**Kick-off: mini FPV quadcopter for the racing-merchandise account**

Our customer sells licensed goods for a motorcycle racing team and wants a small camera drone for fans who have never flown one. They plan 30,000 a year at about 100 euros on the shelf. They reopen our price every year, so aim for 32 euros ex works, packed, with room to come down.

What it must do:

- Fit a box bay of 160 x 160 x 55 mm, ready to fly, and weigh under 80 g.
- Run from one 3.7 V lithium cell, at a rated 17 W, and hover for 7.5 minutes.
- Lift at least 1.4 times its weight at full throttle and 3.7 V.
- Obey our 2.4 GHz handset at 50 m in the open, and send live 720p video to a phone.
- Hold its height with the stick let go.
- Let the owner change the battery without tools, and never the wrong way round.
- Stop its rotors from a control on the craft, even if the software has hung.
- Survive a 1 m drop onto a hard floor, landing on its feet.
- Accept optional propeller guards, sold separately.
- Show the team's red, white and black, in colours that scratches don't remove.

It is for dry days and living rooms; rain is out of scope. Owners will break propellers, so those must change by hand.

We have a toolroom, moulding presses, a small machine shop, printing and assembly lines with ultrasonic welding. Our usual suppliers cover stampings, turned parts, castings, springs, cut foam, circuit boards, motors, cells, camera modules and packaging.

---

**Seven and a half minutes from one cell**

Flight time and price pull against each other, so I start with the rotors. I assume 71 g for sizing.

The box bay allows large propellers. With motor axes 82 mm apart, 75 mm propellers would span 157 mm. Ideal hover power falls as diameter grows, so they would need about 60/75 = 0.8 of the power of 60 mm ones. But they turn slowly, and small motors would need gears: four gear pairs, four more shafts and their bearings. The price doesn't allow that. With 45 mm propellers, hover power rises to 60/45 = 1.33 times, and the flight time is lost. I choose 60 mm, pressed straight on the motor shafts. The discs span 82 + 60 = 142 mm.

Brushless motors would last longer, but each needs six power switches, 24 in all. A brushed motor needs one. The price settles it: four coreless 8.5 x 20 mm brushed motors.

I estimate that hover takes 20,300 rpm and 0.90 mN m a rotor. The motor is rated at 1.25 mN m continuous and 1.7 peak, so hover is comfortable. At full throttle and 3.7 V I expect 25,400 rpm, and lift goes with speed squared: (25.4/20.3)² = 1.6 times the weight. Torque rises alike, to 1.4 mN m, which is above the continuous rating. Full throttle is for bursts. Two bronze sleeves in each motor carry the shaft; at 4.2 V the pull is only about 0.33 N.

In hover the cell gives about 4.3 A. Over 0.125 h that is 0.538 Ah, and I want to use only nine tenths of the charge: 0.598 Ah. The next common size is 600 mAh, 40 x 25 x 7.5 mm.

**Arms that land badly**

Thrust hardly loads an arm; the drop does. If 71 g falls 1 m and stops in 5 mm, it sees 200 g on average, or 140 N, some 35 N a foot. Arms give like springs, so the peak is about twice that.

A circuit board with arms would be the cheapest frame, but these blows would run past its solder joints. Four separate arms add screws and joints at the most loaded place. I mould body, arms and motor pods as one frame in PA6, which is tough. Each pod stands on a V of two trusses, about 9 mm deep at the pod and 13 to 15 mm at the body. The shorter one is solid. With windows, its bars would bend across them: if the shorter rear truss took all 35 N, each bar would carry 17.5 N over a window 13 mm long, and a top bar of 1.8 x 1.57 mm would see 17.5 x 6.5 / 0.85 = about 134 MPa. That is too much for PA6. Solid, the truss is 12.8 mm deep and 1.7 mm thick at the body, and the same load sees 35 x 29 / 46 = about 22 MPa. At the peak that doubles to about 44 MPa, where moist PA6 yields at some 40 MPa: better, but not enough yet. The longer truss keeps its windows. It takes a share as the pod twists, which this sum leaves out, and it can't take much: at 7.5 N, about a tenth of the peak, a top bar of 1.8 x 1.7 mm over a window 20 mm long would see 3.75 x 10 / 0.92 = about 41 MPa, which is its yield. A landing on a single foot brings up to four times more, so the feet must give further or the trusses grow, and the arms are the first thing to test.

The frame's mould opens vertically. Three slides form the longer trusses' windows, the foot slots and the headlight holes. The body's walls are 1 mm with 0.7° draft, and edges where steel shuts on steel lean 3° or more.

Motors go in from below. Four crush ribs at 8.3 mm grip the 8.5 mm can, and thrust pulls it against the pod's 0.9 mm roof. A hollow PA6 foot snaps in under it. Its collar lands on the pod's rim and it stays 0.15 mm clear of the can, so landing blows go into the frame. On the outside of each pod is an open loop, about 6.3 x 3.5 mm, for a guard.

The propellers are PP, which bends before it breaks and is cheap as a spare. Three flats in the bore crush on the 1 mm shaft. The shaft bottoms after 3.5 mm and holds the hub 0.6 mm off the pod. In plan the discs overlap the body's corners, where the blades pass a little over 2 mm above the canopy's ears.

**A body packed in layers**

From the bottom up lie the video module, the battery, the flight board and the roof. The cell's width sets the body's, 32.4 mm.

A loose cell on a lead would be cheapest, but an owner can crush it, and wires near propellers get cut. I put it in an ABS cartridge that slides in at the tail. Rebates along its lower edges run on two rails, which refuse it upside down. Ribs on its tail lip refuse it tail first. A plug at its nose connects as it goes home. The latch is a 17 x 1.3 mm leaf of the cartridge's own floor: no spring, no extra piece. A 0.25 mm PET liner keeps the cell off the latch, and 0.75 mm stays free above the cell for swelling.

Paint would scratch, so each colour is its own moulding: red ABS canopy and belly, white ABS spine, black frame. At 30,000 a year the extra moulds are bearable, and they replace masking and spraying. All twelve screws are one thread-forming size, 1.4 x 4 mm, in 1.1 mm cored holes.

**Wires, radio and stopping**

Each motor's two 0.75 mm leads lie in a 1.6 mm groove under the longer truss, pinched by 1.2 mm nips. They rise through a hollow post at its root to a plug on the flight board. The sockets are rated at 2.5 A, and the controller limits each motor to that.

I buy the Wi-Fi camera module complete. Foam tape holds its board in the belly, with vents at both ends. The camera is bonded in a cradle in the nose. The module's four leads pass under the battery and are gripped in a slit, so that their slack stays in the nose. The control antenna is a 31 mm wire, a quarter wave at 2.4 GHz, under the plastic covers.

Height comes from a barometer on the board. Rotor wash would upset it, so it sits in a foam collar under an open-cell cap.

The power key holds the controller in reset through a transistor. Its outputs then float, and pull-downs shut all four motor switches. No software takes part.

**Building and mending it**

The headlight lenses are pressed into the frame from inside. The key drops into the tail and the spine traps it. The flight board hooks its tail over two ledges, swings up and takes four screws. Then comes each motor with its plug, and the feet. The canopy follows. The belly lies open, nose to nose with the frame, while the video leads are plugged in, and is then closed with four screws. Propellers and battery come last. Propellers are meant to pull off by hand; a motor comes out after its propeller, the belly and its foot, whose square hooks need a tool to free them.

**Against the brief**

- Box bay: met, 142 x 142 x 45.5 mm over propellers, antenna and feet.
- Mass: met by estimate, 71 g: motors 20 g, cell with its protection 15.4 g, the rest about 35.3 g. To be weighed.
- Supply and hover: one 3.7 V cell, met. I expect 0.54 Ah / 4.3 A = 7.5 minutes at 15.9 W. At a steady 17 W, 7.5 minutes would take 2.13 of the cell's 2.22 Wh. To be tested, and the margin is thin: only the tenth of the charge that I keep back.
- Lift: 1.6 against 1.4 by estimate; to be tested.
- Handset at 50 m, and height hold: to be tested. Video: the module is rated for 720p; the link is to be tested.
- Battery change: met, no tools and one way in.
- Stop with hung software: not met. The circuit stops the rotors, but the finger reaches in between the rear discs, which are 22 mm apart, and can be cut there. Before release the stop must be made workable from outside the discs. Where that control sits, how it reaches the controller's reset and what keeps a bump from tripping it have to be worked out; the model doesn't have it.
- 1 m drop: not met by the sums above. Even in a level landing the solid truss alone peaks at about 44 MPa against some 40, and the bars of the longer truss yield if it takes more than about a tenth of the foot's peak load. Before release I have to work out how far feet and arms really give, and then soften the feet or strengthen the trusses to suit. The twist of the pods, the bars of the longer trusses and a landing on one foot are to be tested after that.
- Guards: four loops are ready for them; no guard is drawn yet, so the fit is to be tested.
- Colours: met, all through the plastic.
- Propellers changed by hand: a press fit without screws; the force it takes is to be tested.
- 30,000 a year: moulded, cut and bought pieces suit it.
- Price: not costed; the parts, moulds and labour have to be added up against the 32 euros before release. Brushed direct drive, the one-piece frame, the moulded latch and the single screw size serve it.

Weak spots I accept: brushes wear. Peak current is about 9.9 A through a 10 A battery plug. The four motor plugs are alike, so a swapped pair shows only by the colours of its leads or at the spin test. Nothing is sealed.

One I don't accept: the motor-current readings fail if the cell sags below about 2.8 V. A blocked rotor could then overheat unseen, so the controller throttles back at 2.9 V, and stops the motors if the cell still falls to 2.8 V or a driven motor shows no current. At full throttle a 3.7 V cell sags to 3.7 - 8.3 x 0.08 = about 3.0 V, so the lift isn't touched. This protection is to be tested with a blocked rotor on a low cell.

design.py (build123d, millimetres) builds the pieces and their assembly, and ends with product, the parts list, where each made piece names the folder of its shop programs. Its other words: bodies: what moves as one, the first standing still; joins: how the copies of a body hold; joints: a tree, each at 0 in the pose drawn; after: joints that move first; holds_by: the pair that keeps a setting, or hand, or load; stops: copies that meet at the end of a range; cables: drawn only; order: each copy with the way it comes from, and how far; show: about six seconds of the product at work; comes_out: pulls right out; limbs: a latch, tab or flap that bends as part of its piece; yearly: how many are made in a year; spec: the ratings, loads, sizes and flows of such a product; turn: leaves its place by turning; drives: what moves each axis; balances: it walks, flies, swims or balances. Part 1 of 2:

FILE: design.py
"""Mini FPV quadcopter: +x is the nose, -y the right side. Body pieces are drawn about the middle of the rotors, on the floor."""
import math
from functools import cache

from build123d import *


# General
WALL = 1.0
DRAFT = 0.7
SHUT_OFF = 3  # the lean of edges along which the halves of a mould shut on each other
RIB = 1.1
INSIDE_R, ROOT_R = 0.5, 0.4  # between walls, and at the roots of ribs
GATE_ROOM = 0.6  # free round the vestige of a gate
SCREW_D, SCREW_L = 1.4, 4
PILOT_D, CLEAR_D, HEAD_ROOM_D, BOSS_D = 1.1, 1.6, 3.0, 3.2
PILOT_DEPTH = 4.0
LEAD_IN = 0.3

# Rotors: place, hand (1 is anticlockwise from above) and the angle at which the blades stand
ROTOR_XY = 41
ROTORS = {"front right": (1, -1, -1, 100), "rear right": (-1, -1, 1, 140), "rear left": (-1, 1, -1, 20), "front left": (1, 1, 1, 150)}

# Motor, coreless 8520, from its front face
MOTOR_D, MOTOR_L, MOTOR_TOP = 8.5, 20, 37
SHAFT_D, SHAFT_OUT = 1.0, 5
CAN_WALL, TUBE_D, TUBE_L = 0.45, 3.0, 14
BUSH_D, BUSH_L, BUSH_PLAY = 2.0, 1.5, 0.03
MAGNET_D, MAGNET_TOP = 6.2, 1.5
WINDING_BORE, WINDING_D, WINDING_TOP, PLATE_TOP, PLATE_T = 6.5, 7.3, 1.2, 14.3, 1.2
COMMUTATOR_D, COMMUTATOR_L = 2.0, 2.8
END_CAP_L, BRUSH = 3.8, (0.2, 7.0, 1.0)
LEAD_BOSS, LEAD_R, LEAD_AT = (1.0, 1.6, 0.8), 2.9, 0.8  # LEAD_AT: along the stay

# Propeller, from the hub's underside
PROP_Z, HUB_D, HUB_H, BLADE_Z = 38.5, 5.0, 7.0, 3.0
PROP_BORE, PROP_GRIP_D = 1.06, 0.9  # three flats crush on the shaft
BLADE_EDGE, BLADE_CAMBER, BLADE_ROOT_R = 0.5, 0.05, 0.3
# radius, chord, blade angle, thickness
BLADE_ROWS = [(1.2, 3.2, 24, 1.3), (6, 5.8, 22, 1.1), (11, 8.2, 18, 1.0), (16, 8.8, 13, 0.9), (21, 8.0, 10, 0.85), (26, 6.2, 7, 0.8), (29, 4.0, 6, 0.72), (30, 2.0, 6, 0.6)]

# Pods
POD_BOTTOM, POD_WAIST, POD_TOP = 14.5, 22, 37.9
POD_R_RIM, POD_R_WAIST = 5.25, 5.65
POD_PROFILE = [(POD_R_RIM, POD_BOTTOM), (POD_R_WAIST, POD_WAIST), (5.62, 24.2), (5.5, 24.5), (5.48, 25.5), (5.35, 25.8), (5.2, POD_TOP, 0.9)]
BORE_D, BORE_MOUTH_D = 8.48, 8.92
SEAT_D, SEAT_RIB_W, SEAT_BOTTOM = 8.3, 0.4, 20.5
SHAFT_HOLE_D = 3.0
CATCH_W, CATCH_Z = 3.3, 15.8  # two slots for the foot's hooks
POD_WINDOW_W, POD_WINDOW_Z, POD_WINDOW_R = 2.8, 29.8, 3.7
LUG_REACH, LUG_W, LUG_Z, LUG_H, LUG_WALL = 10.2, 8.4, 19.8, 4.0, 1.0

# Foot
FOOT_D, FOOT_TIP_D, FOOT_TAPER_Z = 7.1, 2.8, 8.5
COLLAR_Z, FOOT_WALL, FOOT_CORE_Z = 12.8, 1.1, 1.8
SPIGOT_D, SPIGOT_H = 8.82, 1.55
HOOK_W, HOOK_BITE, HOOK_PLAY = 3.0, 0.35, 0.15  # HOOK_PLAY: past the barb, and again under the motor

# Frame body; outlines are left halves, from tail to nose, as (x, y, corner radius)
SIDE, TAIL = 16.2, -28.2
NOSE_BOTTOM, FRAME_BOTTOM, ROOF = 19, 22, 36
CHIN_X, NOSE_TOP, NOSE_SLOPE_X = 26, 32.6, (25.4, 31)
BODY_PLAN = [(TAIL, SIDE, 2), (28, SIDE, 0.6)]
NOSE_PLAN = [(CHIN_X + 0.5, 15.4, 0), (32.2, 15.4, 2.5), (34.9, 5, 3)]  # front face
NOSE_ROOM_X, LENS_SEAT_X = 33.8, 31.5
ROOM_PLAN = [(TAIL + WALL, SIDE - WALL, 1), (25, SIDE - WALL, 0), (27, 14.3, 0), (LENS_SEAT_X, 14.3, 0.8), (LENS_SEAT_X, 8, 0), (NOSE_ROOM_X, 5.5, 0)]
HATCH_X, HATCH_Y, FRONT_HATCH_Y, BEAM_W = -13.5, 13.8, 10, 4.4
SPINE_PIN_D, SPINE_PIN_Y = 2.2, 4.1
SCOOP, SCOOP_DEPTH = [(-1, 37, 0), (-1, 27, 0), (8, 27.3, 10), (16, 29.6, 4.5), (16.2, 37, 0)], 0.3
PYLON_X, PYLON_Y, PYLON_BOTTOM, PYLON_SHOULDER = (-8.4, -1.6), 18.8, 17.9, 33.2
TAIL_X, TAIL_R, SADDLE_TOP = -26.4, 6.9, 37.5
EAR_X, EAR_Y, EAR_D, EAR_TOP, EAR_SEAT = -25, 17.7, 4.8, 38.6, 37.2
POST_D, POST_BOTTOM, POST_CORE = 3.8, 21, 6.5
SHELF_X, SHELF_W, SHELF_Z, NOSE_SCREW_X = 29.4, 8, 30, 31.5
CHIN_SCREW = (23.3, 12.4)
GUIDE_Y, GUIDE_X, GUIDE_RAMP_L, GUIDE_RAMP = 11.3, 10, 4.5, 15  # the front guides begin at GUIDE_X with a ramp of 15 degrees
STOP_BOTTOM = 25
LEDGE_X, LEDGE_Y = -29.4, 1.9  # under the board's tail

# Trusses of the left side: pod end and root in plan; underside and top at those ends. The braces are solid; the stays have windows: from and to; web's foot and head
TRUSSES = {
    "front stay": dict(pod=(39.4, 43.8), root=(-3.9, 17), under=(17.0, 18.2), top=(25.2, 32.4), window=(6.5, 47.5), web=(25.8, 27.2)),
    "rear stay": dict(pod=(-39.1, 43.6), root=(-6.1, 17), under=(17.0, 18.2), top=(25.0, 33.2), window=(6.5, 38), web=(17.5, 18.9)),
    "front brace": dict(pod=(45.2, 37.8), root=(26.8, 15.6), under=(16.8, 20.4), top=(26.2, 35.2)),
    "rear brace": dict(pod=(-45.2, 37.8), root=(-27.2, 15.2), under=(17.6, 22.8), top=(26.6, 35.6)),
}
TRUSS_T, TOP_BAR, WEB_W = 1.55, 1.8, 1.1
CHANNEL_W, CHANNEL_H, BOOT_L, BOOT_DROP, SHOE_L = 3.0, 2.2, 8.5, 0.9, 5.6
GROOVE_W, GROOVE_DEPTH = 1.6, 1.3
NIP_GAP, NIP_L, NIP_AT = 1.2, 1.2, (0.3, 0.55, 0.8)  # along each stay

# Canopy: rows are x, height on the middle line, height at the side
CANOPY_SIDE, CANOPY_WALL, SHOULDER_R = 16.7, 1.1, 1.1
CANOPY_ROWS = [(-30, 38.8, 37.9), (-19, 39.7, 38.1), (-8, 40.8, 38.4), (3, 41.4, 38.7), (14, 41.1, 38.7), (23, 39.2, 38.2), (31, 36.7, 35.8), (40, 32.8, 31.9)]
CANOPY_PLAN = [(25.9, 0, 0), (24.8, 6.1, 0), (14, 7.1, 40), (-7, 7.2, 40), (-21.8, 8.4, 1.4), (-27.4, CANOPY_SIDE, 1.4), (33.1, CANOPY_SIDE, 2.5), (37.8, 0, 6)]
CHEEK_BOTTOM = 28.3
NOSE_PANEL, NOSE_PANEL_DEPTH = [(22, 5.4), (26.4, 6.6, 1), (32.5, 16.2), (42, 16.2)], 0.2
CANOPY_EDGE = [(26.2, ROOF), (28.9, 35.3), (29.3, CHEEK_BOTTOM), (31, CHEEK_BOTTOM), (33, 32.3)]

# Spine: rows are x, height of the ridge, height at the side
SEAT_TOP, SEAT_Y, SEAT_TAIL_X, SEAT_TAIL_R = 38.6, 6.0, -26.9, 6.3
SPINE_ROWS = [(-11, 41.9, 39.9), (-2, 42.4, 40.3), (8, 42.3, 40.3), (17, 41.1, 39.6), (27, 38.4, 37.2)]
HUMP_PLAN = [(-9.8, 6.9, 0), (14, 6.9, 40), (24.6, 5.9, 0), (25.7, 0, 0)]
STEP = [(-9.75, 37.6), (-7.2, 42.6)]
DISH_RIM, DISH_FLOOR, DISH_Z = (-25, 5.2, 4), (-22.7, 2.8, 0.8), 37.3
PEG_D, PEG_HOLE, PEG = 1.8, 1.6, (-25.1, 4.5)  # round pegs pressed into square holes
STATUS_WINDOW = [(-22, 2.2, 0.2), (-18.2, 0, 0.2)]
STATUS_FLANGE = 0.9
SPINE_GATE_X, SPINE_GATE = 0, (3, 0.8)  # at the foot of the left skirt: width and height

# Power key and its switch
KEY_X, KEY_RX, KEY_RY, KEY_TOP = -28.6, 2.1, 3.2, 39.1
KEY_PLAY, KEY_FLANGE, KEY_FLANGE_T, KEY_STEM_D, KEY_TRAVEL = 0.15, 0.7, 0.9, 2.0, 0.25
KEY_FREE, KEY_RECESS = 0.3, 0.35  # the key rests on the switch, this far under the spine; the recess leaves it room to click
SWITCH, SWITCH_STEM_D, SWITCH_H = (2.8, 4.2, 1.4), 1.6, 1.9  # C&K KMR2

# Headlights
LENS_Y, LENS_Z, LENS_D, LENS_TIP = 10.4, 30.4, 2.6, 36.4
LENS_FLANGE_D, LENS_FLANGE_T = 3.8, 1.0
LENS_HOLE_D, LENS_RIBS_D, LENS_RIB_L = 2.52, 2.8, 1.8  # six crush ribs

# Belly
BELLY_BOTTOM, BELLY_LEAN, BELLY_R = 14, 10, 1.4
BELLY_PLAN = [(TAIL, SIDE - 0.1), (32.5, SIDE - 0.1), (35.4, 5)]
BELLY_CORNER_R = 2.4
KEEL = [(9, BELLY_BOTTOM, 40), (40, 17.4)]  # forward of the stays
TAB_X, TAB_Y, TAB_H = (-19, 9), 14.1, 1.5
FENCE_X, SLIT_Y, SLIT_W = 20.9, 7.4, 0.9  # the slit grips the four video leads
CUP_D, SCREW_SEAT_T = 4.8, 1.0
VENT, VENT_X = (1.2, 13), (-23, -20.3, -17.6, 12, 14.7, 17.4)

# Flight board
BOARD_Z, BOARD_T, BOARD_Y = 31.5, 0.8, 10.5
NOTCH_X, NOTCH_Y = (-10.1, 0.1), 9.0  # the motor plugs come up through these notches
BOARD_PLAN = [(-31.3, 3.6, 2.2), (-26.4, 3.6, 0.6), (-26.4, BOARD_Y, 1), (NOTCH_X[0], BOARD_Y, 0.5), (NOTCH_X[0], NOTCH_Y, 0.5), (NOTCH_X[1], NOTCH_Y, 0.5), (NOTCH_X[1], BOARD_Y, 0.5),
              (25.6, BOARD_Y, 0.5), (25.6, 12.1, 0.8), (29, 12.1, 0.8)]
BOARD_SCREW_X, BOARD_SCREW_Y, BOARD_TILT = 17.5, 8, 6
BOARD_HOLES = [(sx * BOARD_SCREW_X, sy * BOARD_SCREW_Y) for sx in (-1, 1) for sy in (-1, 1)]
BOARD_TOP = BOARD_Z + BOARD_T
PITCH = 1.25  # Molex PicoBlade
MOTOR_SOCKET, MOTOR_SOCKET_Y, MOTOR_SOCKET_X = (4.25, 5.5, 3.5), 8.5, {1: -2.3, -1: -7.7}  # PicoBlade 53048-0210
VIDEO_SOCKET, VIDEO_SOCKET_AT = (6.75, 4.2, 3.2), (24.3, 6.0)  # PicoBlade 53047-0410
SOCKET_WALL, PLUG_IN, PLUG_OUT, PLUG_GRIP = 0.45, 2.8, 1.1, 0.02
BAROMETER, BAROMETER_AT = (2.5, 2.0, 0.95), (-5.2, 0)  # BMP280
FOAM, COLLAR_T, COLLAR_WINDOW = (6.2, 5.6, 2), 1.5, (3.2, 2.6)
FOAM_R = 0.8

# Battery pack
CELL, CELL_GUARD, CELL_R = (40, 25, 7.5), (2.4, 21, 4.2), 2.2  # 752540 pouch and its protection board; 0.75 is free over it to swell
PACK_X, PACK_Y, PACK_Z, PACK_WALL, PACK_PLAY = (TAIL, 20.5), 13.7, (18.2, 30), 1.0, 0.2
REBATE_Y, REBATE_H, PACK_LEAD_IN = 11.3, 1.3, 0.5  # it runs on two rebates, which also key it
GRIP_LIP, GRIP_Y, GRIP_R = 5, 12.4, 1.8
BEAD_Y, BEAD_W, BEAD_H, BEAD_PITCH = (7.4, 11), 0.9, (0.9, 0.4), 2
CELL_RIB_Y, CELL_STOP_Z, CELL_PLAY, LINER_T, APRON_X = 3.6, 24, 0.35, 0.25, -25.9
TONGUE_W, TONGUE_H, DIRECTOR_H = 1.1, 0.6, 0.3
LATCH_TAB, LATCH_TAB_Z, LATCH_TAB_T, LATCH_BEAD = 4.6, 25.7, 1.2, 0.5
LATCH_W, LATCH_T, LATCH_ROOT, LATCH_SLOT = 17, 1.3, -14, 1.0
BARB_W, BARB_H, BARB_L, LATCH_MARGIN, LATCH_LIFT = 9, 0.85, 2.8, 0.5, 4.8
POWER_PLUG, POWER_PLUG_X, POWER_Z, POWER_FLANGE = (7.3, 6.2, 3.4), 18, 27.0, 0.8
POWER_SOCKET, POWER_PITCH, POWER_PIN_D, POWER_PIN_X, POWER_LEG_X = (6, 8), 2.5, 1.0, 26.1, 22.6
POWER_GAP = 0.5  # between the plug's flange and the socket when the pack is home

# Video module and camera
VIDEO_X, VIDEO, VIDEO_PAD = -4.5, (30, 19, 0.8), (22, 14, 0.5)
CAMERA, CAMERA_Z, BARREL_D, BARREL_L = (4, 8, 8), 24.4, 6.4, 2.4
FLEX_W, FLEX_T, CAMERA_PLAY = 6, 0.15, 0.1
CAMERA_RIB_X, CAMERA_GRIP = (0.7, 3.3), 0.04  # crush ribs, from the camera's back

# Wires and antennas
MOTOR_WIRE, SIGNAL_WIRE = 0.75, 0.5  # 26 and 32 AWG
LEAD_COLOURS = {-1: ("red", "blue"), 1: ("white", "black")}  # plus and minus of a motor, by its hand
FOLD_X, FOLD_Y, FOLD_Z, FOLD_PITCH = 24.2, -7.4, (18.3, 21.7), 0.7  # the video leads' slack
ANTENNA_PAD, ANTENNA_Y, ANTENNA_L = (27.6, -5.7), -4.2, 31
WHIP_Y, WHIP_Z, WHIP_OUT, WHIP_HOLE_D = -7.5, 15.7, 13, 1.0

CENTRED = (Align.CENTER, Align.CENTER, Align.MIN)
FAR = 80
HANDS = (1, -1)
PACK_FLOOR = PACK_Z[0] + PACK_WALL
LID_Z = PACK_Z[1] - PACK_WALL
REBATE_Z = PACK_Z[0] + REBATE_H
LINER_Z = REBATE_Z + PACK_WALL
CELL_X, BARB_X = APRON_X + RIB, TAIL + WALL + 0.1 + LATCH_MARGIN
KEY_BOTTOM = SADDLE_TOP - KEY_FREE - KEY_FLANGE_T
BAY_FLOOR, BAY_ROOF, BAY_Y = PACK_Z[0] - PACK_PLAY / 2, PACK_Z[1] + PACK_PLAY - 0.05, PACK_Y + PACK_PLAY
RAIL_Y, RAIL_Z = REBATE_Y + PACK_PLAY / 2, REBATE_Z - 0.05
TAIL_BOTTOM = BAY_ROOF
MOTOR_BOTTOM = MOTOR_TOP - MOTOR_L
VIDEO_Z = BELLY_BOTTOM + WALL + VIDEO_PAD[2]
CAMERA_X = NOSE_ROOM_X - 0.4 - CAMERA[0]
SPINE_SCREW_X = BOARD_SCREW_X
BELLY_SCREWS = [(x, s * y) for x, y in ((EAR_X, EAR_Y), CHIN_SCREW) for s in HANDS]


# Sketches and drafted blocks that several pieces use
def outline(corners, plane=Plane.XY, grow=0.0):
    """A polygon of (u, v) or (u, v, corner radius), its sides moved out by grow."""
    points = [Vector(c[0], c[1]) for c in corners]
    radii = [c[2] if len(c) > 2 else 0 for c in corners]
    if sum(a.cross(b).Z for a, b in zip(points, points[1:] + points[:1])) < 0:
        points, radii = points[::-1], radii[::-1]
    moved = []
    for k, point in enumerate(points):
        a, b = (point - points[k - 1]).normalized(), (points[(k + 1) % len(points)] - point).normalized()
        moved.append(point + Vector(a.Y + b.Y, -a.X - b.X) * (grow / (1 + a.dot(b))))
        radii[k] = radii[k] and max(radii[k] + math.copysign(1, a.cross(b).Z) * grow, 0.3)
    with BuildSketch(plane) as sketch:
        Polygon(*[(p.X, p.Y) for p in moved], align=None)
        for point, radius in zip(moved, radii):
            if radius:
                fillet(sketch.vertices().sort_by_distance(point)[0], radius)
    return sketch.sketch


def both_sides(half):
    return [*half, *[(c[0], -c[1], *c[2:]) for c in half[::-1] if c[1]]]


def rectangle(u0, u1, v0, v1, radius=0):
    return [(u0, v0, radius), (u1, v0, radius), (u1, v1, radius), (u0, v1, radius)]


def block(corners, wide, narrow, lean=DRAFT, grow=0.0):
    """The outline at height wide, drafted in toward height narrow."""
    with BuildPart() as part:
        extrude(outline(corners, Plane.XY.offset(wide), grow), amount=narrow - wide)
        if lean:
            draft(part.faces().sort_by(Axis.Z)[1:-1], Plane((0, 0, wide), z_dir=(0, 0, narrow - wide)), lean)
    return part.part


def splay(height):
    """How far a shut-off leans over that height."""
    return height * math.tan(math.radians(SHUT_OFF))


def boss(x, y, d, wide, narrow, lean=DRAFT):
    """A round boss or core pin, d across at height wide."""
    tip = d / 2 - abs(narrow - wide) * math.tan(math.radians(lean))
    seat = Plane((x, y, wide), z_dir=(0, 0, narrow - wide))
    return Solid.make_cone(d / 2, tip, abs(narrow - wide), seat) if lean else Solid.make_cylinder(d / 2, abs(narrow - wide), seat)


def across(profile, y0=-FAR, y1=FAR):
    """A side view (x, z), extruded from y0 to y1."""
    with BuildPart() as part:
        extrude(outline(profile, Plane.XZ.offset(-y1)), amount=y1 - y0)
    return part.part


def along(profile, x0, x1):
    """An end view (y, z), extruded from x0 to x1."""
    with BuildPart() as part:
        extrude(outline(profile, Plane.YZ.offset(x0)), amount=x1 - x0)
    return part.part


def turned(profile):
    """A half section (r, z), revolved about z."""
    with BuildPart() as part:
        revolve(outline(profile, Plane.XZ), Axis.Z)
    return part.part


def pilot(x, y, mouth, way, depth=PILOT_DEPTH):
    """The cored hole of a thread-forming screw, with its lead-in."""
    r = PILOT_D / 2
    return Pos(x, y, mouth) * turned([(0, 0), (r + 0.15, 0), (r, way * LEAD_IN), (r, way * depth), (0, way * depth)])


def pair(shape):
    return [shape, shape.mirror(Plane.XZ)]


# Frame
def truss_axes(name):
    """The truss's upright plane, x from the pod to the root and y up, and its length."""
    pod, root = Vector(TRUSSES[name]["pod"]), Vector(TRUSSES[name]["root"])
    way = (root - pod).normalized()
    return Plane(pod, x_dir=way, z_dir=way.cross(Vector(0, 0, 1))), (root - pod).length


def truss_z(name, edge, s):
    at_pod, at_root = TRUSSES[name][edge]
    return at_pod + (at_root - at_pod) * s / truss_axes(name)[1]


def truss_bar(name, profile, width):
    with BuildPart() as bar:
        extrude(outline(profile, truss_axes(name)[0]), amount=width / 2, both=True)
    return bar.part


def truss_windows(name, reach=6):
    """The two windows beside a stay's web, as the mould's slide forms them."""
    truss, (plane, _) = TRUSSES[name], truss_axes(name)
    pull = Vector(0, 1, 0)
    sill = lambda s: (s, truss_z(name, "under", s) + CHANNEL_H - 0.1, 0.4)
    head = lambda s: (s, truss_z(name, "top", s) - TOP_BAR, 0.4)
    (start, end), (foot, top) = truss["window"], truss["web"]
    behind = CHANNEL_W / 2 / abs(pull.dot(plane.z_dir)) + 0.05
    with BuildPart() as windows:
        for corners in ([sill(start), sill(foot - WEB_W / 2), head(top - WEB_W / 2), head(start)], [sill(foot + WEB_W / 2), sill(end), head(end), head(top + WEB_W / 2)]):
            extrude(outline(corners, plane).translate(-pull * behind), amount=reach, dir=pull)
    return windows.part


def truss_underside(name):
    """Side view of the lower edge; a stay is deeper at the pod, where the leads come out."""
    length, under = truss_axes(name)[1], lambda s: truss_z(name, "under", s)
    if "window" not in TRUSSES[name]:
        return [(0, under(0)), (length + 0.5, under(length + 0.5))]
    return [(0, under(0) - BOOT_DROP), (BOOT_L - 2, under(0) - BOOT_DROP), (BOOT_L + 1, under(BOOT_L + 1)), (length, under(length))]


def truss_wall(name, thickness):
    """A drafted wall along the truss, so thick at the height of the roof."""
    plane, length = truss_axes(name)
    foot = thickness / 2 + (ROOF - POD_BOTTOM) * math.tan(math.radians(DRAFT))
    with BuildPart() as wall:
        extrude(outline([(-foot, POD_BOTTOM), (foot, POD_BOTTOM), (thickness / 2, ROOF), (-thickness / 2, ROOF)], Plane(plane.origin, x_dir=-plane.z_dir, z_dir=plane.x_dir)), amount=length + 1)
    return wall.part


def truss(name):
    """The plate, still without its windows. A stay has a wider lower bar for the leads, which rises to a shoe at the pod."""
    underside = truss_underside(name)
    end, channel = underside[-1][0], lambda s: (s, truss_z(name, "under", s) + CHANNEL_H)
    with BuildPart() as part:
        add(truss_bar(name, [*underside, (end, truss_z(name, "top", end)), (0, truss_z(name, "top", 0))], 2 * CHANNEL_W) & truss_wall(name, TRUSS_T))
        if "window" in TRUSSES[name]:
            add(truss_bar(name, [*underside, channel(end), channel(SHOE_L + 0.2), (SHOE_L, POD_WAIST + 0.3), (0, POD_WAIST + 0.3)], 2 * CHANNEL_W) & truss_wall(name, CHANNEL_W - 0.45))
    return part.part


def wire_groove(name):
    """The motor leads' way under a stay, open downward from the pod to the pylon. Three pairs of nips pinch the leads and keep them in."""
    plane, length = truss_axes(name)
    end, foot = length + 1, GROOVE_W / 2 + 0.12
    nips = [block([(p.X, p.Y) for p in (plane.from_local_coords((at * length + along, 0, side * out)) for along, out in ((-NIP_L / 2, foot), (0, NIP_GAP / 2), (NIP_L / 2, foot)))], POD_BOTTOM - 2, POD_WAIST, 0)
            for at in NIP_AT for side in HANDS]
    roof = lambda s: (s, truss_z(name, "under", s) + GROOVE_DEPTH)
    shoe = [(-1, POD_WAIST - 0.7), (SHOE_L - 0.9, POD_WAIST - 0.7), roof(SHOE_L - 0.7)]  # cored, so that it doesn't sink
    bend = [roof(length - 2.8), *[(s, roof(s)[1] + 1) for s in (length - 1, end + 1)]]  # it rises where the leads turn up
    half, lean = GROOVE_W / 2, (POD_WAIST - POD_BOTTOM) / 2 * math.tan(math.radians(DRAFT))
    with BuildPart() as groove:
        extrude(outline([(-half - lean, POD_BOTTOM - 1), (half + lean, POD_BOTTOM - 1), (half - lean, POD_WAIST), (lean - half, POD_WAIST)], Plane(plane.origin, x_dir=-plane.z_dir, z_dir=plane.x_dir)), amount=end)
        add(truss_bar(name, [(-1, ROOF), *shoe, *bend, (end + 1, ROOF)], 2 * GROOVE_W), mode=Mode.SUBTRACT)
        add(nips, mode=Mode.SUBTRACT)
    return groove.part


def lug_plan(start, grow=0.0):
    return rectangle(start, LUG_REACH + grow, -LUG_W / 2 - grow, LUG_W / 2 + grow, 0.9 + grow * 0.5)


def pod_windows():
    """Four cooling windows, open at the top so that the cavity forms them."""
    low, high = POD_WINDOW_W / 2, POD_WINDOW_W / 2 + splay(POD_TOP + 1 - POD_WINDOW_Z)
    window = along([(-low, POD_WINDOW_Z, 1.2), (low, POD_WINDOW_Z, 1.2), (high, POD_TOP + 1), (-high, POD_TOP + 1)], POD_WINDOW_R, POD_R_WAIST + 1)
    return [Rot(0, 0, 90 * k) * window for k in range(4)]


def pod_bore():
    """Drafted, with four straight crush ribs that grip the motor; they have a lead-in."""
    crest, root = SEAT_D / 2, BORE_MOUTH_D / 2 + 0.05
    rib = block([(crest, 0), (root, -SEAT_RIB_W / 2), (root, SEAT_RIB_W / 2)], SEAT_BOTTOM, MOTOR_TOP, 0) - across([(crest - 0.1, SEAT_BOTTOM + 1.4), (crest - 0.1, SEAT_BOTTOM), (root, SEAT_BOTTOM)])
    with BuildPart() as bore:
        add(turned([(0, POD_BOTTOM), (BORE_MOUTH_D / 2, POD_BOTTOM), (BORE_D / 2, MOTOR_TOP), (SHAFT_HOLE_D / 2, MOTOR_TOP), (SHAFT_HOLE_D / 2, POD_TOP), (0, POD_TOP)]))
        with PolarLocations(0, 4, start_angle=45):
            add(rib, mode=Mode.SUBTRACT)
    return bore.part


def catch_slots(reach=POD_R_WAIST):
    """Across the skirts of the two left pods, for the hooks of the feet."""
    slot = lambda x: rectangle(x - CATCH_W / 2, x + CATCH_W / 2, CATCH_Z, MOTOR_BOTTOM)
    return [across(slot(sx * ROTOR_XY), ROTOR_XY - POD_R_RIM - 0.2, ROTOR_XY + reach) for sx in HANDS]


def pod():
    """The motor tube with its guard lug toward +x."""
    with BuildPart() as part:
        add(block(lug_plan(1), LUG_Z, LUG_Z + LUG_H))
        add(block(lug_plan(1, -LUG_WALL), LUG_Z + LUG_H, LUG_Z), mode=Mode.SUBTRACT)
        add(turned([(0, POD_BOTTOM), *POD_PROFILE, (0, POD_TOP)]))
    return part.part


def pod_place(sx, sy):
    return Pos(sx * ROTOR_XY, sy * ROTOR_XY) * Rot(0, 0, math.degrees(math.atan2(sy, sx)))


def pylon(inset=0.0):
    """The root post of the two stays; hollow, it takes their leads up to the board."""
    y, x0, x1 = PYLON_Y - inset, PYLON_X[0] + inset, PYLON_X[1] - inset
    bottom, inner = PYLON_BOTTOM - inset, SIDE + 0.1 - 3 * inset
    with BuildPart() as part:
        add(block([(x0, SIDE - 4), (x1, SIDE - 4), (x1, y, 1.6 - inset), (x0, y, 1.6 - inset)], bottom, ROOF))
        add(along([(inner, bottom), (y + 1, bottom), (y + 1, PYLON_SHOULDER - 1.4 - inset * 0.3), (SIDE - 0.3, ROOF - inset * 1.1), (SIDE - 0.6 - 2 * inset, ROOF - inset * 1.1),
                   (SIDE - 0.6 - 2 * inset, FRAME_BOTTOM), (inner, FRAME_BOTTOM)], x0 - 1, x1 + 1), mode=Mode.INTERSECT)
    return part.part


def post_plan(root):
    r = POST_D / 2
    return [(EAR_X - r, root), (EAR_X + r, root), (EAR_X + r, EAR_Y + r, r - 0.1), (EAR_X - r, EAR_Y + r, r - 0.1)]


def frame_rooms():
    """What the core hollows from below."""
    room = block(both_sides(ROOM_PLAN), NOSE_BOTTOM, ROOF - WALL)
    return [room.fillet(INSIDE_R, room.faces().sort_by(Axis.Z)[-1].edges()), block(tail_plan(TAIL_R - WALL, TAIL_X + 1), TAIL_BOTTOM, ROOF - WALL), bay_mouth(), camera_notch(),
            *pair(pylon(WALL)), *pair(wire_groove("front stay")), *pair(wire_groove("rear stay"))]


def tail_plan(radius, front):
    return [(TAIL_X - radius, -radius, radius - 0.5), (front, -radius), (front, radius), (TAIL_X - radius, radius, radius - 0.5)]


def arch(x0, x1, half, top, radius):
    """An opening in an end wall, open downward. It leans all round, as the core's steel that forms it."""
    bottom = POD_BOTTOM - 1
    out = splay(top - bottom)
    with BuildPart() as part:
        add(along([(-half - out, bottom), (half + out, bottom), (half, top, radius), (-half, top, radius)], x0 - 2 * out, x1 + 2 * out))
        add(across([(x0 - out, bottom), (x1 + out, bottom), (x1, top), (x0, top)]), mode=Mode.INTERSECT)
    return part.part


def bay_mouth():
    """The opening for the battery pack in the tail, between frame and belly."""
    return arch(TAIL - 0.3, TAIL + 2, BAY_Y, BAY_ROOF, 0.4)


def over_ledges():
    """The room over the two ledges in the tail, open upward under the spine's seat."""
    return pair(block(tail_plan(TAIL_R - WALL + 0.1, TAIL_X + 1), SADDLE_TOP, BOARD_Z) & block(rectangle(TAIL - TAIL_R, LEDGE_X, LEDGE_Y, TAIL_R), BOARD_Z, SADDLE_TOP, -SHUT_OFF))


def pack_guides():
    """Ribs along the left of the bay's roof. The front one begins with a ramp and ends in the pack's stop, against the chin boss."""
    y, under, end = (GUIDE_Y, GUIDE_Y + RIB), ROOF - WALL, CHIN_SCREW[0] - 1
    stop = PACK_X[1] - (under - LID_Z) * math.tan(math.radians(DRAFT))
    ramp = across([(GUIDE_X + GUIDE_RAMP_L, BAY_ROOF), (GUIDE_X, BAY_ROOF + GUIDE_RAMP_L * math.tan(math.radians(GUIDE_RAMP))), (GUIDE_X, BAY_ROOF)])
    return [block(rectangle(TAIL + WALL / 2, HATCH_X - 0.1, *y), under, BAY_ROOF), block(rectangle(GUIDE_X, end, *y), under, BAY_ROOF) - ramp, block(rectangle(stop, end, *y), under, STOP_BOTTOM)]


def camera_notch():
    r = BARREL_D / 2 + CAMERA_PLAY
    return arch(NOSE_ROOM_X - 1, NOSE_PLAN[-1][0] + 0.3, r - splay(r), CAMERA_Z + r, r - 0.1)


def chin_step(back=0.0):
    """Side view of the step that the seam between frame and belly takes down to the nose."""
    return [(CHIN_X - back, FRAME_BOTTOM), (CHIN_X - back + splay(FRAME_BOTTOM - NOSE_BOTTOM), NOSE_BOTTOM)]


def lens_holes(reach=8):
    return pair(Solid.make_cylinder(LENS_HOLE_D / 2, reach, Plane((LENS_SEAT_X - 0.4, LENS_Y, LENS_Z), z_dir=(1, 0, 0))))


def nose_cut():
    """What the frame gives up so that the canopy can fall toward the nose."""
    return across([(NOSE_SLOPE_X[0], ROOF + 2), (NOSE_SLOPE_X[0], ROOF - WALL - 0.1), (NOSE_SLOPE_X[1], NOSE_TOP), (FAR, NOSE_TOP), (FAR, ROOF + 2)])


@cache
def frame_blank():
    """Body, eight trusses and four motor pods, before the openings that the mould's slides form."""
    corners = [(sx, sy) for sx, sy, *_ in ROTORS.values()]
    with BuildPart() as frame:
        # Body, open below, with the nose reaching further down
        add([block(both_sides(plan), NOSE_BOTTOM, ROOF) for plan in (BODY_PLAN, NOSE_PLAN)])
        add([across([(-FAR, NOSE_BOTTOM), (-FAR, FRAME_BOTTOM), *chin_step()]), nose_cut()], mode=Mode.SUBTRACT)
        add(block(tail_plan(TAIL_R, TAIL_X + 1), TAIL_BOTTOM, ROOF))
        add(block(tail_plan(TAIL_R - 0.1, HATCH_X), ROOF - 0.5, SADDLE_TOP))
        add(block(tail_plan(TAIL_R - 0.1 - WALL, HATCH_X + 1), SADDLE_TOP, ROOF), mode=Mode.SUBTRACT)
        add(pair(across(SCOOP, SIDE - 0.1 - SCOOP_DEPTH, SIDE + 1) - block(both_sides(BODY_PLAN), NOSE_BOTTOM, ROOF + 2, grow=-SCOOP_DEPTH + 0.05)), mode=Mode.SUBTRACT)
        add(pair(pylon()))
        add(pair(block(post_plan(SIDE - 0.5), POST_BOTTOM, ROOF, grow=0.1)))
        # Arms
        add([half for name in TRUSSES for half in pair(truss(name))])
        add([pod_place(*corner) * pod() for corner in corners])
        add([Pos(sx * ROTOR_XY, sy * ROTOR_XY) * cut for sx, sy in corners for cut in (pod_bore(), *pod_windows())], mode=Mode.SUBTRACT)
        # Room, hatches and cable ways
        add(frame_rooms(), mode=Mode.SUBTRACT)
        hatch = [(HATCH_X, HATCH_Y, 1), (GUIDE_X - 0.1, HATCH_Y, 1), (GUIDE_X - 0.1, FRONT_HATCH_Y, 1), (SPINE_SCREW_X - BEAM_W / 2, FRONT_HATCH_Y, 1)]
        for plan in (both_sides(hatch), rectangle(SPINE_SCREW_X + BEAM_W / 2, SHELF_X, -FRONT_HATCH_Y, FRONT_HATCH_Y, 1)):
            add(block(plan, ROOF - WALL, SADDLE_TOP, 0), mode=Mode.SUBTRACT)
        add(pair(boss(SPINE_SCREW_X, SPINE_PIN_Y, SPINE_PIN_D, ROOF, POD_TOP)))
        # Board bosses, battery guides, chin bosses and the shelf for the canopy's nose
        add([boss(x, y, BOSS_D + 0.1, ROOF - WALL, BOARD_TOP) for x, y in BOARD_HOLES])
        add([half for rib in pack_guides() for half in pair(rib)])
        (x, y), r = CHIN_SCREW, BOSS_D / 2 + 0.1
        add(pair(block([(x - r, y - r, r - 0.1), (x + r, y - r, r - 0.1), (x + r, SIDE - 0.7), (x - r, SIDE - 0.7)], ROOF - WALL, FRAME_BOTTOM)))
        add(pair(boss(x, y + 0.5, 1.8, ROOF, FRAME_BOTTOM + PILOT_DEPTH + 2)), mode=Mode.SUBTRACT)
        add(block(rectangle(SHELF_X, NOSE_ROOM_X + 0.3, -SHELF_W / 2, SHELF_W / 2), SHELF_Z, SHELF_Z + WALL, 0))
        # Two ledges carry the board's tail beside the switch, so that a press on the key doesn't bend it
        add(pair(block(rectangle(TAIL - TAIL_R, LEDGE_X, LEDGE_Y, TAIL_R), BOARD_Z, TAIL_BOTTOM) & block(tail_plan(TAIL_R - WALL / 2, TAIL_X + 1), TAIL_BOTTOM, BOARD_Z, 0)))
        add(over_ledges(), mode=Mode.SUBTRACT)
        # Holes
        add([pilot(x, y, BOARD_TOP, 1) for x, y in BOARD_HOLES], mode=Mode.SUBTRACT)
        add([*pair(pilot(EAR_X, EAR_Y, ROOF, -1, POST_CORE)), *pair(pilot(EAR_X, EAR_Y, POST_BOTTOM, 1, POST_CORE)), *pair(pilot(*CHIN_SCREW, FRAME_BOTTOM, 1))], mode=Mode.SUBTRACT)
        add([boss(SPINE_SCREW_X, 0, CLEAR_D, ROOF - WALL, ROOF, 0), boss(NOSE_SCREW_X, 0, CLEAR_D, SHELF_Z, SHELF_Z + WALL, 0),
             boss(KEY_X, 0, KEY_STEM_D + 2 * KEY_PLAY, ROOF - WALL, ROOF, 0)], mode=Mode.SUBTRACT)
        add(pair(Pos(*PEG) * block(rectangle(-PEG_HOLE / 2, PEG_HOLE / 2, -PEG_HOLE / 2, PEG_HOLE / 2), ROOF - WALL, ROOF, 0)), mode=Mode.SUBTRACT)
        extrude(key_oval(ROOF, KEY_FLANGE + 0.3), amount=-KEY_RECESS, mode=Mode.SUBTRACT)
        add(block(both_sides(STATUS_WINDOW), ROOF - WALL, ROOF, 0, STATUS_FLANGE + GATE_ROOM), mode=Mode.SUBTRACT)
    return frame.part


def make_frame():
    with BuildPart() as frame:
        add(frame_blank())
        add([window for name in TRUSSES if "window" in TRUSSES[name] for window in pair(truss_windows(name))], mode=Mode.SUBTRACT)
        add(lens_holes(), mode=Mode.SUBTRACT)
        add([half for slot in catch_slots() for half in pair(slot)], mode=Mode.SUBTRACT)
    return frame.part


# Canopy and spine
def crown(rows, half_width, drop=0.0, ridge=False):
    """A body under a curved top: one arc across, or two that meet in a ridge."""
    sections = []
    for x, middle, side in rows:
        top, edge = middle - drop, side - drop
        with BuildSketch(Plane.YZ.offset(x)) as section:
            with BuildLine():
                Polyline((-half_width, edge), (-half_width, FRAME_BOTTOM), (half_width, FRAME_BOTTOM), (half_width, edge))
                if ridge:
                    for hand in HANDS:
                        ThreePointArc((hand * half_width, edge), (hand * half_width / 2, (top + edge) / 2 + 0.2), (0, top))
                else:
                    ThreePointArc((half_width, edge), (0, top), (-half_width, edge))
            make_face()
        sections.append(section.sketch)
    with BuildPart() as part:
        loft(sections)
    return part.part


def under_canopy(lift=0.0):
    """All that lies under the canopy's rim."""
    return across([(-FAR, 0), (-FAR, ROOF + lift), *[(x, z + lift) for x, z in CANOPY_EDGE], (FAR, CANOPY_EDGE[-1][1] + lift), (FAR, 0)])


@cache
def canopy_body(inset=0.0):
    """The horseshoe of two bands and the nose; with an inset, the room in it."""
    plan = [(x, y, r and max(r, inset + INSIDE_R + 0.2 if inset else 0)) for x, y, r in CANOPY_PLAN]
    under_panel = lambda x: NOSE_PANEL_DEPTH if inset and x > NOSE_PANEL[0][0] else 0
    rows = [(x, middle - under_panel(x), side - under_panel(x)) for x, middle, side in CANOPY_ROWS]
    with BuildPart() as part:
        add(block(both_sides(plan), CHEEK_BOTTOM - 1, 44, 0.6, 0.08 - inset))
        add(crown(rows, CANOPY_SIDE + 0.5, inset), mode=Mode.INTERSECT)
        top = part.faces().filter_by(GeomType.BSPLINE).sort_by(SortBy.AREA)[-1]
        fillet(top.edges(), INSIDE_R if inset else SHOULDER_R)
    return part.part


def gate_relief():
    """A notch in the foot of the left band's inner wall, for the vestige of the spine's gate."""
    half, y = SPINE_GATE[0] / 2 + GATE_ROOM, HUMP_PLAN[0][1]
    return block(rectangle(SPINE_GATE_X - half, SPINE_GATE_X + half, y - GATE_ROOM, y + 2 * CANOPY_WALL), ROOF + SPINE_GATE[1] + GATE_ROOM, ROOF - 1, -SHUT_OFF)


@cache
def make_canopy():
    with BuildPart() as canopy:
        add(canopy_body())
        add(canopy_body(CANOPY_WALL), mode=Mode.SUBTRACT)
        add(under_canopy(), mode=Mode.SUBTRACT)
        add(gate_relief(), mode=Mode.SUBTRACT)
        # The nose's panel lies a step under the two bands
        add(block(both_sides(NOSE_PANEL), 44, NOSE_TOP) - crown(CANOPY_ROWS, CANOPY_SIDE + 0.5, NOSE_PANEL_DEPTH), mode=Mode.SUBTRACT)
        add(pair(Pos(EAR_X, EAR_Y) * turned([(0, ROOF), (EAR_D / 2, ROOF), (EAR_D / 2 - 0.04, EAR_TOP, 0.4), (0, EAR_TOP)])))
        add(boss(NOSE_SCREW_X, 0, BOSS_D + 0.1, ROOF + 1, SHELF_Z + WALL) & crown(CANOPY_ROWS, CANOPY_SIDE + 0.5, CANOPY_WALL / 2))
        add([*pair(boss(EAR_X, EAR_Y, HEAD_ROOM_D, EAR_SEAT, EAR_TOP + 1, 0)), *pair(boss(EAR_X, EAR_Y, CLEAR_D, ROOF, EAR_SEAT, 0)), pilot(NOSE_SCREW_X, 0, SHELF_Z + WALL, 1)], mode=Mode.SUBTRACT)
    return canopy.part


@cache
def hump(inset=0.0):
    """The tank-like front of the spine; with an inset, the room in it."""
    (x0, z0), (x1, z1) = STEP
    shift = inset * 1.2
    with BuildPart() as part:
        add(block(both_sides(HUMP_PLAN), ROOF, 44, grow=-inset))
        add(crown(SPINE_ROWS, HUMP_PLAN[0][1] + 0.3, inset * 1.05, ridge=True), mode=Mode.INTERSECT)
        add(across([(-FAR, z0 - 2), (x0 + shift - 2 * (x1 - x0) / (z1 - z0), z0 - 2), (x1 + shift, z1), (x1 + shift, FAR), (-FAR, FAR)]), mode=Mode.SUBTRACT)
        if inset == CANOPY_WALL:
            fillet([edge for edge in part.edges() if edge.bounding_box().max.Z > ROOF + 0.1 and abs((edge @ 0.5).Y) > 1 and edge.length > 3], INSIDE_R)
    return part.part


def dish(drop=0.0):
    """The hollow of the seat."""
    plans = [([(x, -y, r), (STEP[0][0] + 0.6, -y), (STEP[0][0] + 0.6, y), (x, y, r)], z) for (x, y, r), z in ((DISH_RIM, SEAT_TOP), (DISH_FLOOR, DISH_Z))]
    with BuildPart() as part:
        loft([outline(corners, Plane.XY.offset(z - drop)) for corners, z in plans], ruled=True)
    return part.part


def key_oval(z, grow=0.0):
    with BuildSketch(Plane.XY.offset(z)) as sketch:
        with Locations((KEY_X, 0)):
            Ellipse(KEY_RX + grow, KEY_RY + grow)
    return sketch.sketch


@cache
def make_spine():
    thickness = SEAT_TOP - SADDLE_TOP
    with BuildPart() as spine:
        with BuildSketch(Plane.XY.offset(SADDLE_TOP)):
            with Locations((SEAT_TAIL_X, 0)):
                Circle(SEAT_TAIL_R)
                Rectangle(STEP[0][0] + 1 - SEAT_TAIL_X, 2 * SEAT_Y, align=(Align.MIN, Align.CENTER))
        extrude(amount=thickness)
        chamfer(spine.faces().sort_by(Axis.Z)[-1].edges(), 0.25)
        add(dish(thickness))
        add(dish(), mode=Mode.SUBTRACT)
        add(hump())
        add(hump(CANOPY_WALL), mode=Mode.SUBTRACT)
        add([boss(SPINE_SCREW_X, 0, BOSS_D + 0.1, 42, ROOF) & hump(WALL / 2), *pair(Pos(*PEG) * turned([(0, SADDLE_TOP), (PEG_D / 2, SADDLE_TOP), (PEG_D / 2, ROOF - WALL), (PEG_D / 2 - 0.2, ROOF - WALL - LEAD_IN), (0, ROOF - WALL - LEAD_IN)]))])
        add([pilot(SPINE_SCREW_X, 0, ROOF, 1, PILOT_DEPTH - 0.2), block(both_sides(STATUS_WINDOW), ROOF, SEAT_TOP, 0, 0.05)], mode=Mode.SUBTRACT)
        extrude(key_oval(SADDLE_TOP, KEY_PLAY), amount=thickness, mode=Mode.SUBTRACT)
    return spine.part


def make_power_key():
    with BuildPart() as key:
        extrude(key_oval(KEY_BOTTOM), amount=KEY_TOP - KEY_BOTTOM)
        fillet(key.faces().sort_by(Axis.Z)[-1].edges(), 0.4)
        extrude(key_oval(KEY_BOTTOM, KEY_FLANGE), amount=KEY_FLANGE_T)
        add(boss(KEY_X, 0, KEY_STEM_D, KEY_BOTTOM, BOARD_TOP + SWITCH_H))
    return key.part


def make_status_lens():
    underside = DISH_Z - (SEAT_TOP - SADDLE_TOP)
    with BuildPart() as lens:
        add(block(both_sides(STATUS_WINDOW), underside, DISH_Z, 0))
        add(block(both_sides(STATUS_WINDOW), underside - WALL, underside, 0, STATUS_FLANGE))
    return lens.part


def make_headlight_lens():
    """Along z, from the face of its flange that bears on the frame."""
    r, tip = LENS_D / 2, LENS_TIP - LENS_SEAT_X + 0.15
    with BuildPart() as lens:
        add(turned([(0, -LENS_FLANGE_T), (LENS_FLANGE_D / 2, -LENS_FLANGE_T), (LENS_FLANGE_D / 2, 0), (r, 0), (r, 2.4), (r - 0.06, tip, r - 0.2), (0, tip)]))
        with PolarLocations(0, 6, start_angle=30):
            add(across([(r - 0.1, 0), (LENS_RIBS_D / 2, 0), (LENS_RIBS_D / 2, LENS_RIB_L - 0.5), (r - 0.1, LENS_RIB_L + LEAD_IN)], -0.15, 0.15))
    return lens.part


# Belly
def under_keel(lift=0.0):
    return across([(-FAR, 0), (-FAR, BELLY_BOTTOM + lift), *[(x, z + lift, *r) for x, z, *r in KEEL], (KEEL[-1][0], 0)])


@cache
def belly_body(inset=0.0):
    """The tub, leaning in at the sides and the chin; with an inset, the room in it."""
    rim = Plane((0, 0, FRAME_BOTTOM), z_dir=(0, 0, -1))
    with BuildPart() as part:
        extrude(outline(both_sides(BELLY_PLAN), Plane.XY.offset(FRAME_BOTTOM), -inset * 1.02), amount=BELLY_BOTTOM - 1 - FRAME_BOTTOM)
        draft(part.faces().sort_by(Axis.X)[0], rim, 2 * DRAFT)
        draft([face for face in part.faces().sort_by(Axis.Z)[1:-1] if face.center().X > TAIL + 2], rim, BELLY_LEAN)
        fillet([edge for edge in part.edges() if edge.bounding_box().size.Z > 1], BELLY_CORNER_R - inset)
        add(under_keel(inset), mode=Mode.SUBTRACT)
        fillet(part.faces().sort_by(Axis.Z)[0].edges().sort_by(Axis.X)[0], BELLY_R - inset)
    return part.part


def over_belly():
    """All that lies over the belly's rim."""
    return across([(-FAR, FRAME_BOTTOM), *chin_step(0.1), (FAR, NOSE_BOTTOM), (FAR, FAR), (-FAR, FAR)])


def belly_mouth():
    """Stepped like the pack, which therefore enters one way up only."""
    steps = ((RAIL_Y + 0.1, BAY_FLOOR, TAIL - 0.4), (BAY_Y, RAIL_Z, TAIL - 0.3))
    with BuildPart() as mouth:
        add([block(rectangle(x, TAIL + 2, -y, y), z, FRAME_BOTTOM + 1, -SHUT_OFF) for y, z, x in steps])
    return mouth.part


def post_notches():
    return pair(block(rectangle(EAR_X - POST_D / 2 - 0.2, EAR_X + POST_D / 2 + 0.2, SIDE - 2, SIDE + 5), POST_BOTTOM, FRAME_BOTTOM + 1, -SHUT_OFF))


def screw_cups():
    return pair(boss(*CHIN_SCREW, HEAD_ROOM_D + 0.1, BELLY_BOTTOM, FRAME_BOTTOM - SCREW_SEAT_T))


def whip_hole(reach=0.0):
    """For the Wi-Fi antenna, through the tail."""
    return Solid.make_cylinder(WHIP_HOLE_D / 2, 2.5 + reach, Plane((TAIL + 2, WHIP_Y, WHIP_Z), z_dir=(-1, 0, 0)))


def rail():
    """The left rail; it runs into the tail's wall with rounded corners."""
    wall, (y0, y1), out = TAIL + WALL + 0.1, (RAIL_Y, RAIL_Y + RIB + 0.1), 3 * INSIDE_R
    return block([(TAIL, y0 - out), (wall, y0 - out), (wall, y0, INSIDE_R), (CHIN_SCREW[0], y0), (CHIN_SCREW[0], y1), (wall, y1, INSIDE_R), (wall, y1 + out), (TAIL, y1 + out)], BELLY_BOTTOM, RAIL_Z)


def rooted(ribs):
    """The ribs on the belly's floor with their roots rounded, trimmed to the middle of its wall."""
    with BuildPart() as part:
        add(under_keel(WALL))
        add(Part() + ribs)
        fillet(part.edges(Select.NEW), ROOT_R)
        add(belly_body(WALL / 2), mode=Mode.INTERSECT)
    return part.part

@cache
def make_belly():
    seat = lambda x: POST_BOTTOM if x == EAR_X else FRAME_BOTTOM
    cradle_y, cradle_z = CAMERA[1] / 2 + CAMERA_PLAY, CAMERA_Z - CAMERA[2] / 2
    with BuildPart() as belly:
        add(belly_body())
        add([belly_body(WALL), over_belly()], mode=Mode.SUBTRACT)
        # Two rails guide the pack from the mouth to its stop; four tabs reach up into the frame and locate the belly
        ribs = pair(rail())
        for x in TAB_X:
            add(pair(block(rectangle(x - RIB / 2 - 0.1, x + RIB / 2 + 0.1, TAB_Y - 0.1, SIDE), BELLY_BOTTOM, FRAME_BOTTOM) & belly_body(WALL / 2)))
            add(pair(block(rectangle(x - RIB / 2, x + RIB / 2, TAB_Y, SIDE - WALL - 0.15), FRAME_BOTTOM - 1, FRAME_BOTTOM + TAB_H)))
        ribs += pair(boss(*CHIN_SCREW, CUP_D + 0.3, BELLY_BOTTOM, FRAME_BOTTOM))
        # A fence keeps the video leads' slack in the nose, out of the pack's way; it has a gap for the flex and a slit for the leads
        gap = FLEX_W / 2 + 0.4
        for y0, y1 in ((-CHIN_SCREW[1], -gap), (gap, SLIT_Y - SLIT_W / 2), (SLIT_Y + SLIT_W / 2, CHIN_SCREW[1])):
            ribs.append(block(rectangle(FENCE_X, FENCE_X + RIB + 0.1, y0, y1), BELLY_BOTTOM, FRAME_BOTTOM))
        # Camera cradle: two ledges level the camera and four crush ribs square it between the cheeks, where it is bonded
        cradle = pair(block([(CAMERA_X - CAMERA_PLAY - RIB - 0.1, FLEX_W / 2 + 0.2), (CAMERA_X - CAMERA_PLAY + 0.08, FLEX_W / 2 + 0.2), (CAMERA_X - CAMERA_PLAY + 0.08, cradle_y - 0.08), (NOSE_ROOM_X - 0.3, cradle_y - 0.08),
                             (NOSE_ROOM_X - 0.3, cradle_y + RIB + 0.1), (CAMERA_X - CAMERA_PLAY - RIB - 0.1, cradle_y + RIB + 0.1)], BELLY_BOTTOM, CAMERA_Z))
        ledges = [block(rectangle(x0, x1, -cradle_y - 0.5, cradle_y + 0.5), BELLY_BOTTOM, cradle_z) for x0, x1 in ((CAMERA_X + 0.2, CAMERA_X + 0.2 + RIB), (CAMERA_X + CAMERA[0] - RIB, NOSE_ROOM_X))]
        add(rooted([*ribs, *cradle]))
        add(rooted(ledges))
        add(belly_mouth(), mode=Mode.SUBTRACT)
        crest = CAMERA[1] / 2 - CAMERA_GRIP
        for x in (CAMERA_X + at for at in CAMERA_RIB_X):
            rib = block([(x, crest), (x + 0.4, cradle_y + 0.2), (x - 0.4, cradle_y + 0.2)], cradle_z - 0.1, CAMERA_Z, 0)
            cradle += pair(rib - along([(crest - 0.1, CAMERA_Z - 1), (cradle_y + 0.1, CAMERA_Z), (crest - 0.1, CAMERA_Z)], x - 1, x + 1))
        chin = across(rectangle(NOSE_ROOM_X + 0.4, FAR, 0, NOSE_BOTTOM - 0.1))
        cradle.append(block(rectangle(NOSE_ROOM_X - 0.2, NOSE_PLAN[-1][0] - 0.1, -BARREL_D / 2 - CAMERA_PLAY, BARREL_D / 2 + CAMERA_PLAY), BELLY_BOTTOM, CAMERA_Z - BARREL_D / 2 - CAMERA_PLAY))
        add([rib - (under_keel(WALL / 2) + chin) for rib in cradle])
        add(whip_hole(), mode=Mode.SUBTRACT)
        with BuildSketch(Plane.XY.offset(BELLY_BOTTOM)):
            with Locations(*[(x, 0) for x in VENT_X]):
                SlotOverall(VENT[1], VENT[0], rotation=90)
        extrude(amount=3 * WALL, mode=Mode.SUBTRACT)  # vents for the video board
        # Screw ears under the frame's posts
        add(pair(block(post_plan(SIDE - 1), POST_BOTTOM, POST_BOTTOM - SCREW_SEAT_T)))
        add(post_notches(), mode=Mode.SUBTRACT)
        add([boss(x, y, CLEAR_D, seat(x) - SCREW_SEAT_T, seat(x), 0) for x, y in BELLY_SCREWS], mode=Mode.SUBTRACT)
        add(screw_cups(), mode=Mode.SUBTRACT)
    return belly.part


def foot_hollow(grow=0.0, top=MOTOR_BOTTOM):
    """It clears the motor's brush cap."""
    mouth, r = MOTOR_D / 2 - CAN_WALL + grow, FOOT_D / 2 - FOOT_WALL + grow
    return turned([(0, FOOT_CORE_Z - grow), (r - 1.4, FOOT_CORE_Z - grow), (r - 0.6, FOOT_TAPER_Z / 2), (r - 0.05, FOOT_TAPER_Z), (r + 0.05, COLLAR_Z + 0.5), (mouth - 0.05, POD_BOTTOM + 0.2), (mouth, MOTOR_BOTTOM), (mouth, top + 1), (0, top + 1)])


def make_foot():
    """Its collar lands on the pod's rim. Two hooks snap into the pod's slots and stand under the motor's steel can; the leads pass between them."""
    r, spigot, top, catch = FOOT_D / 2, SPIGOT_D / 2, MOTOR_BOTTOM - HOOK_PLAY, CATCH_Z + HOOK_PLAY
    barb = BORE_MOUTH_D / 2 + HOOK_BITE
    with BuildPart() as foot:
        with BuildSketch(Plane.XZ) as section:
            with BuildLine():
                ThreePointArc((FOOT_TIP_D / 2, 0), (r - 0.7, FOOT_TAPER_Z / 2), (r - 0.05, FOOT_TAPER_Z))
                Polyline((r - 0.05, FOOT_TAPER_Z), (r + 0.05, COLLAR_Z), (POD_R_RIM - 0.3, POD_BOTTOM - 0.6), (POD_R_RIM - 0.05, POD_BOTTOM), (spigot, POD_BOTTOM), (spigot, POD_BOTTOM + SPIGOT_H - 0.2),
                         (spigot - 0.1, POD_BOTTOM + SPIGOT_H), (0, POD_BOTTOM + SPIGOT_H), (0, 0), (FOOT_TIP_D / 2, 0))
            make_face()
            fillet(section.vertices().sort_by_distance((FOOT_TIP_D / 2, 0, 0))[0], 1.0)
        revolve(axis=Axis.Z)
        hooks = turned([(0, POD_BOTTOM + 0.5), (spigot, POD_BOTTOM + 0.5), (spigot, catch), (barb, catch), (barb, catch + 0.2), (spigot - 0.1, top), (0, top)])
        add(hooks & across(rectangle(-HOOK_W / 2, HOOK_W / 2, POD_BOTTOM, MOTOR_TOP)))
        add(foot_hollow(), mode=Mode.SUBTRACT)
    return foot.part


# Propellers
def blade_line(row, hand, rise=0.0, hollow=0.0):
    """Trailing edge, middle and leading edge of a blade's section, as (y, z), rise over its mean line."""
    _, chord, angle, _ = row
    y, z = chord / 2 * math.cos(math.radians(angle)), chord / 2 * math.sin(math.radians(angle))
    return [(-hand * y, BLADE_Z - z + rise), (0, BLADE_Z + BLADE_CAMBER * chord + rise + hollow), (hand * y, BLADE_Z + z + rise)]


def propeller(hand):
    sections = []
    for row in BLADE_ROWS:
        edge = BLADE_EDGE / 2 / math.cos(math.radians(row[2]))
        upper, lower = (blade_line(row, hand, side * edge, side * (row[3] - BLADE_EDGE) / 2) for side in HANDS)
        with BuildSketch(Plane.YZ.offset(row[0])) as section:
            with BuildLine():
                ThreePointArc(*upper)
                Line(upper[2], lower[2])
                ThreePointArc(*lower[::-1])
                Line(lower[0], upper[0])
            make_face()
        sections.append(section.sketch)
    r = HUB_D / 2
    with BuildPart() as part:
        blade = loft(sections)
        add(blade.rotate(Axis.Z, 180))
        add(turned([(0, 0), (r - 0.05, 0, 0.3), (r, BLADE_Z), (r - 0.05, HUB_H, r - 0.2), (0, HUB_H)]))
        fillet([edge for edge in part.edges().filter_by(GeomType.BSPLINE) if all(abs(math.hypot(p.X, p.Y) - r) < 0.1 for p in (edge @ 0, edge @ 1))], BLADE_ROOT_R)
        with BuildSketch():
            Circle(PROP_BORE / 2)
            RegularPolygon(PROP_GRIP_D / 2, 3, major_radius=False, mode=Mode.INTERSECT)
        extrude(amount=MOTOR_TOP + SHAFT_OUT - PROP_Z, mode=Mode.SUBTRACT)  # the shaft bottoms, which keeps the hub off the pod
        add(turned([(0, 0), (PROP_BORE / 2 + LEAD_IN, 0), (PROP_GRIP_D / 2 - 0.05, LEAD_IN + 0.1), (0, LEAD_IN + 0.1)]), mode=Mode.SUBTRACT)
    return part.part


def make_propeller_cw():
    return propeller(-1)


def make_propeller_ccw():
    return propeller(1)


# Battery pack
def pack_plan():
    return rectangle(*PACK_X, -PACK_Y, PACK_Y, 1.2)


def pack_room():
    return rectangle(PACK_X[0] + PACK_WALL, PACK_X[1] - PACK_WALL, PACK_WALL - PACK_Y, PACK_Y - PACK_WALL, INSIDE_R + 0.2)


def pack_lead_in(z, way, y0=-FAR, y1=FAR):
    """The ramp that takes the pack's nose over the rails and under the guides."""
    return across([(PACK_X[1] - 2 * PACK_LEAD_IN, z), (PACK_X[1], z), (PACK_X[1], z + way * PACK_LEAD_IN)], y0, y1)


def rebates():
    """Along both lower edges, for the belly's rails; they flare at the nose."""
    plan = [(TAIL - 1, REBATE_Y), (PACK_X[1] - 4 * PACK_LEAD_IN, REBATE_Y), (PACK_X[1], REBATE_Y - PACK_LEAD_IN), (PACK_X[1], PACK_Y + 1), (TAIL - 1, PACK_Y + 1)]
    return [*pair(block(plan, PACK_Z[0] - 0.1, REBATE_Z)), *pair(pack_lead_in(REBATE_Z, 1, REBATE_Y, PACK_Y + 1))]


def latch_room(bottom):
    """The opening in the case's floor and end wall in which the latch stands."""
    half = LATCH_W / 2 + LATCH_SLOT
    plan = rectangle(TAIL - LATCH_TAB - 1, LATCH_ROOT, -half, half)
    return block(plan, LATCH_TAB_Z, bottom) + block(plan, LATCH_TAB_Z, LID_Z, -SHUT_OFF)
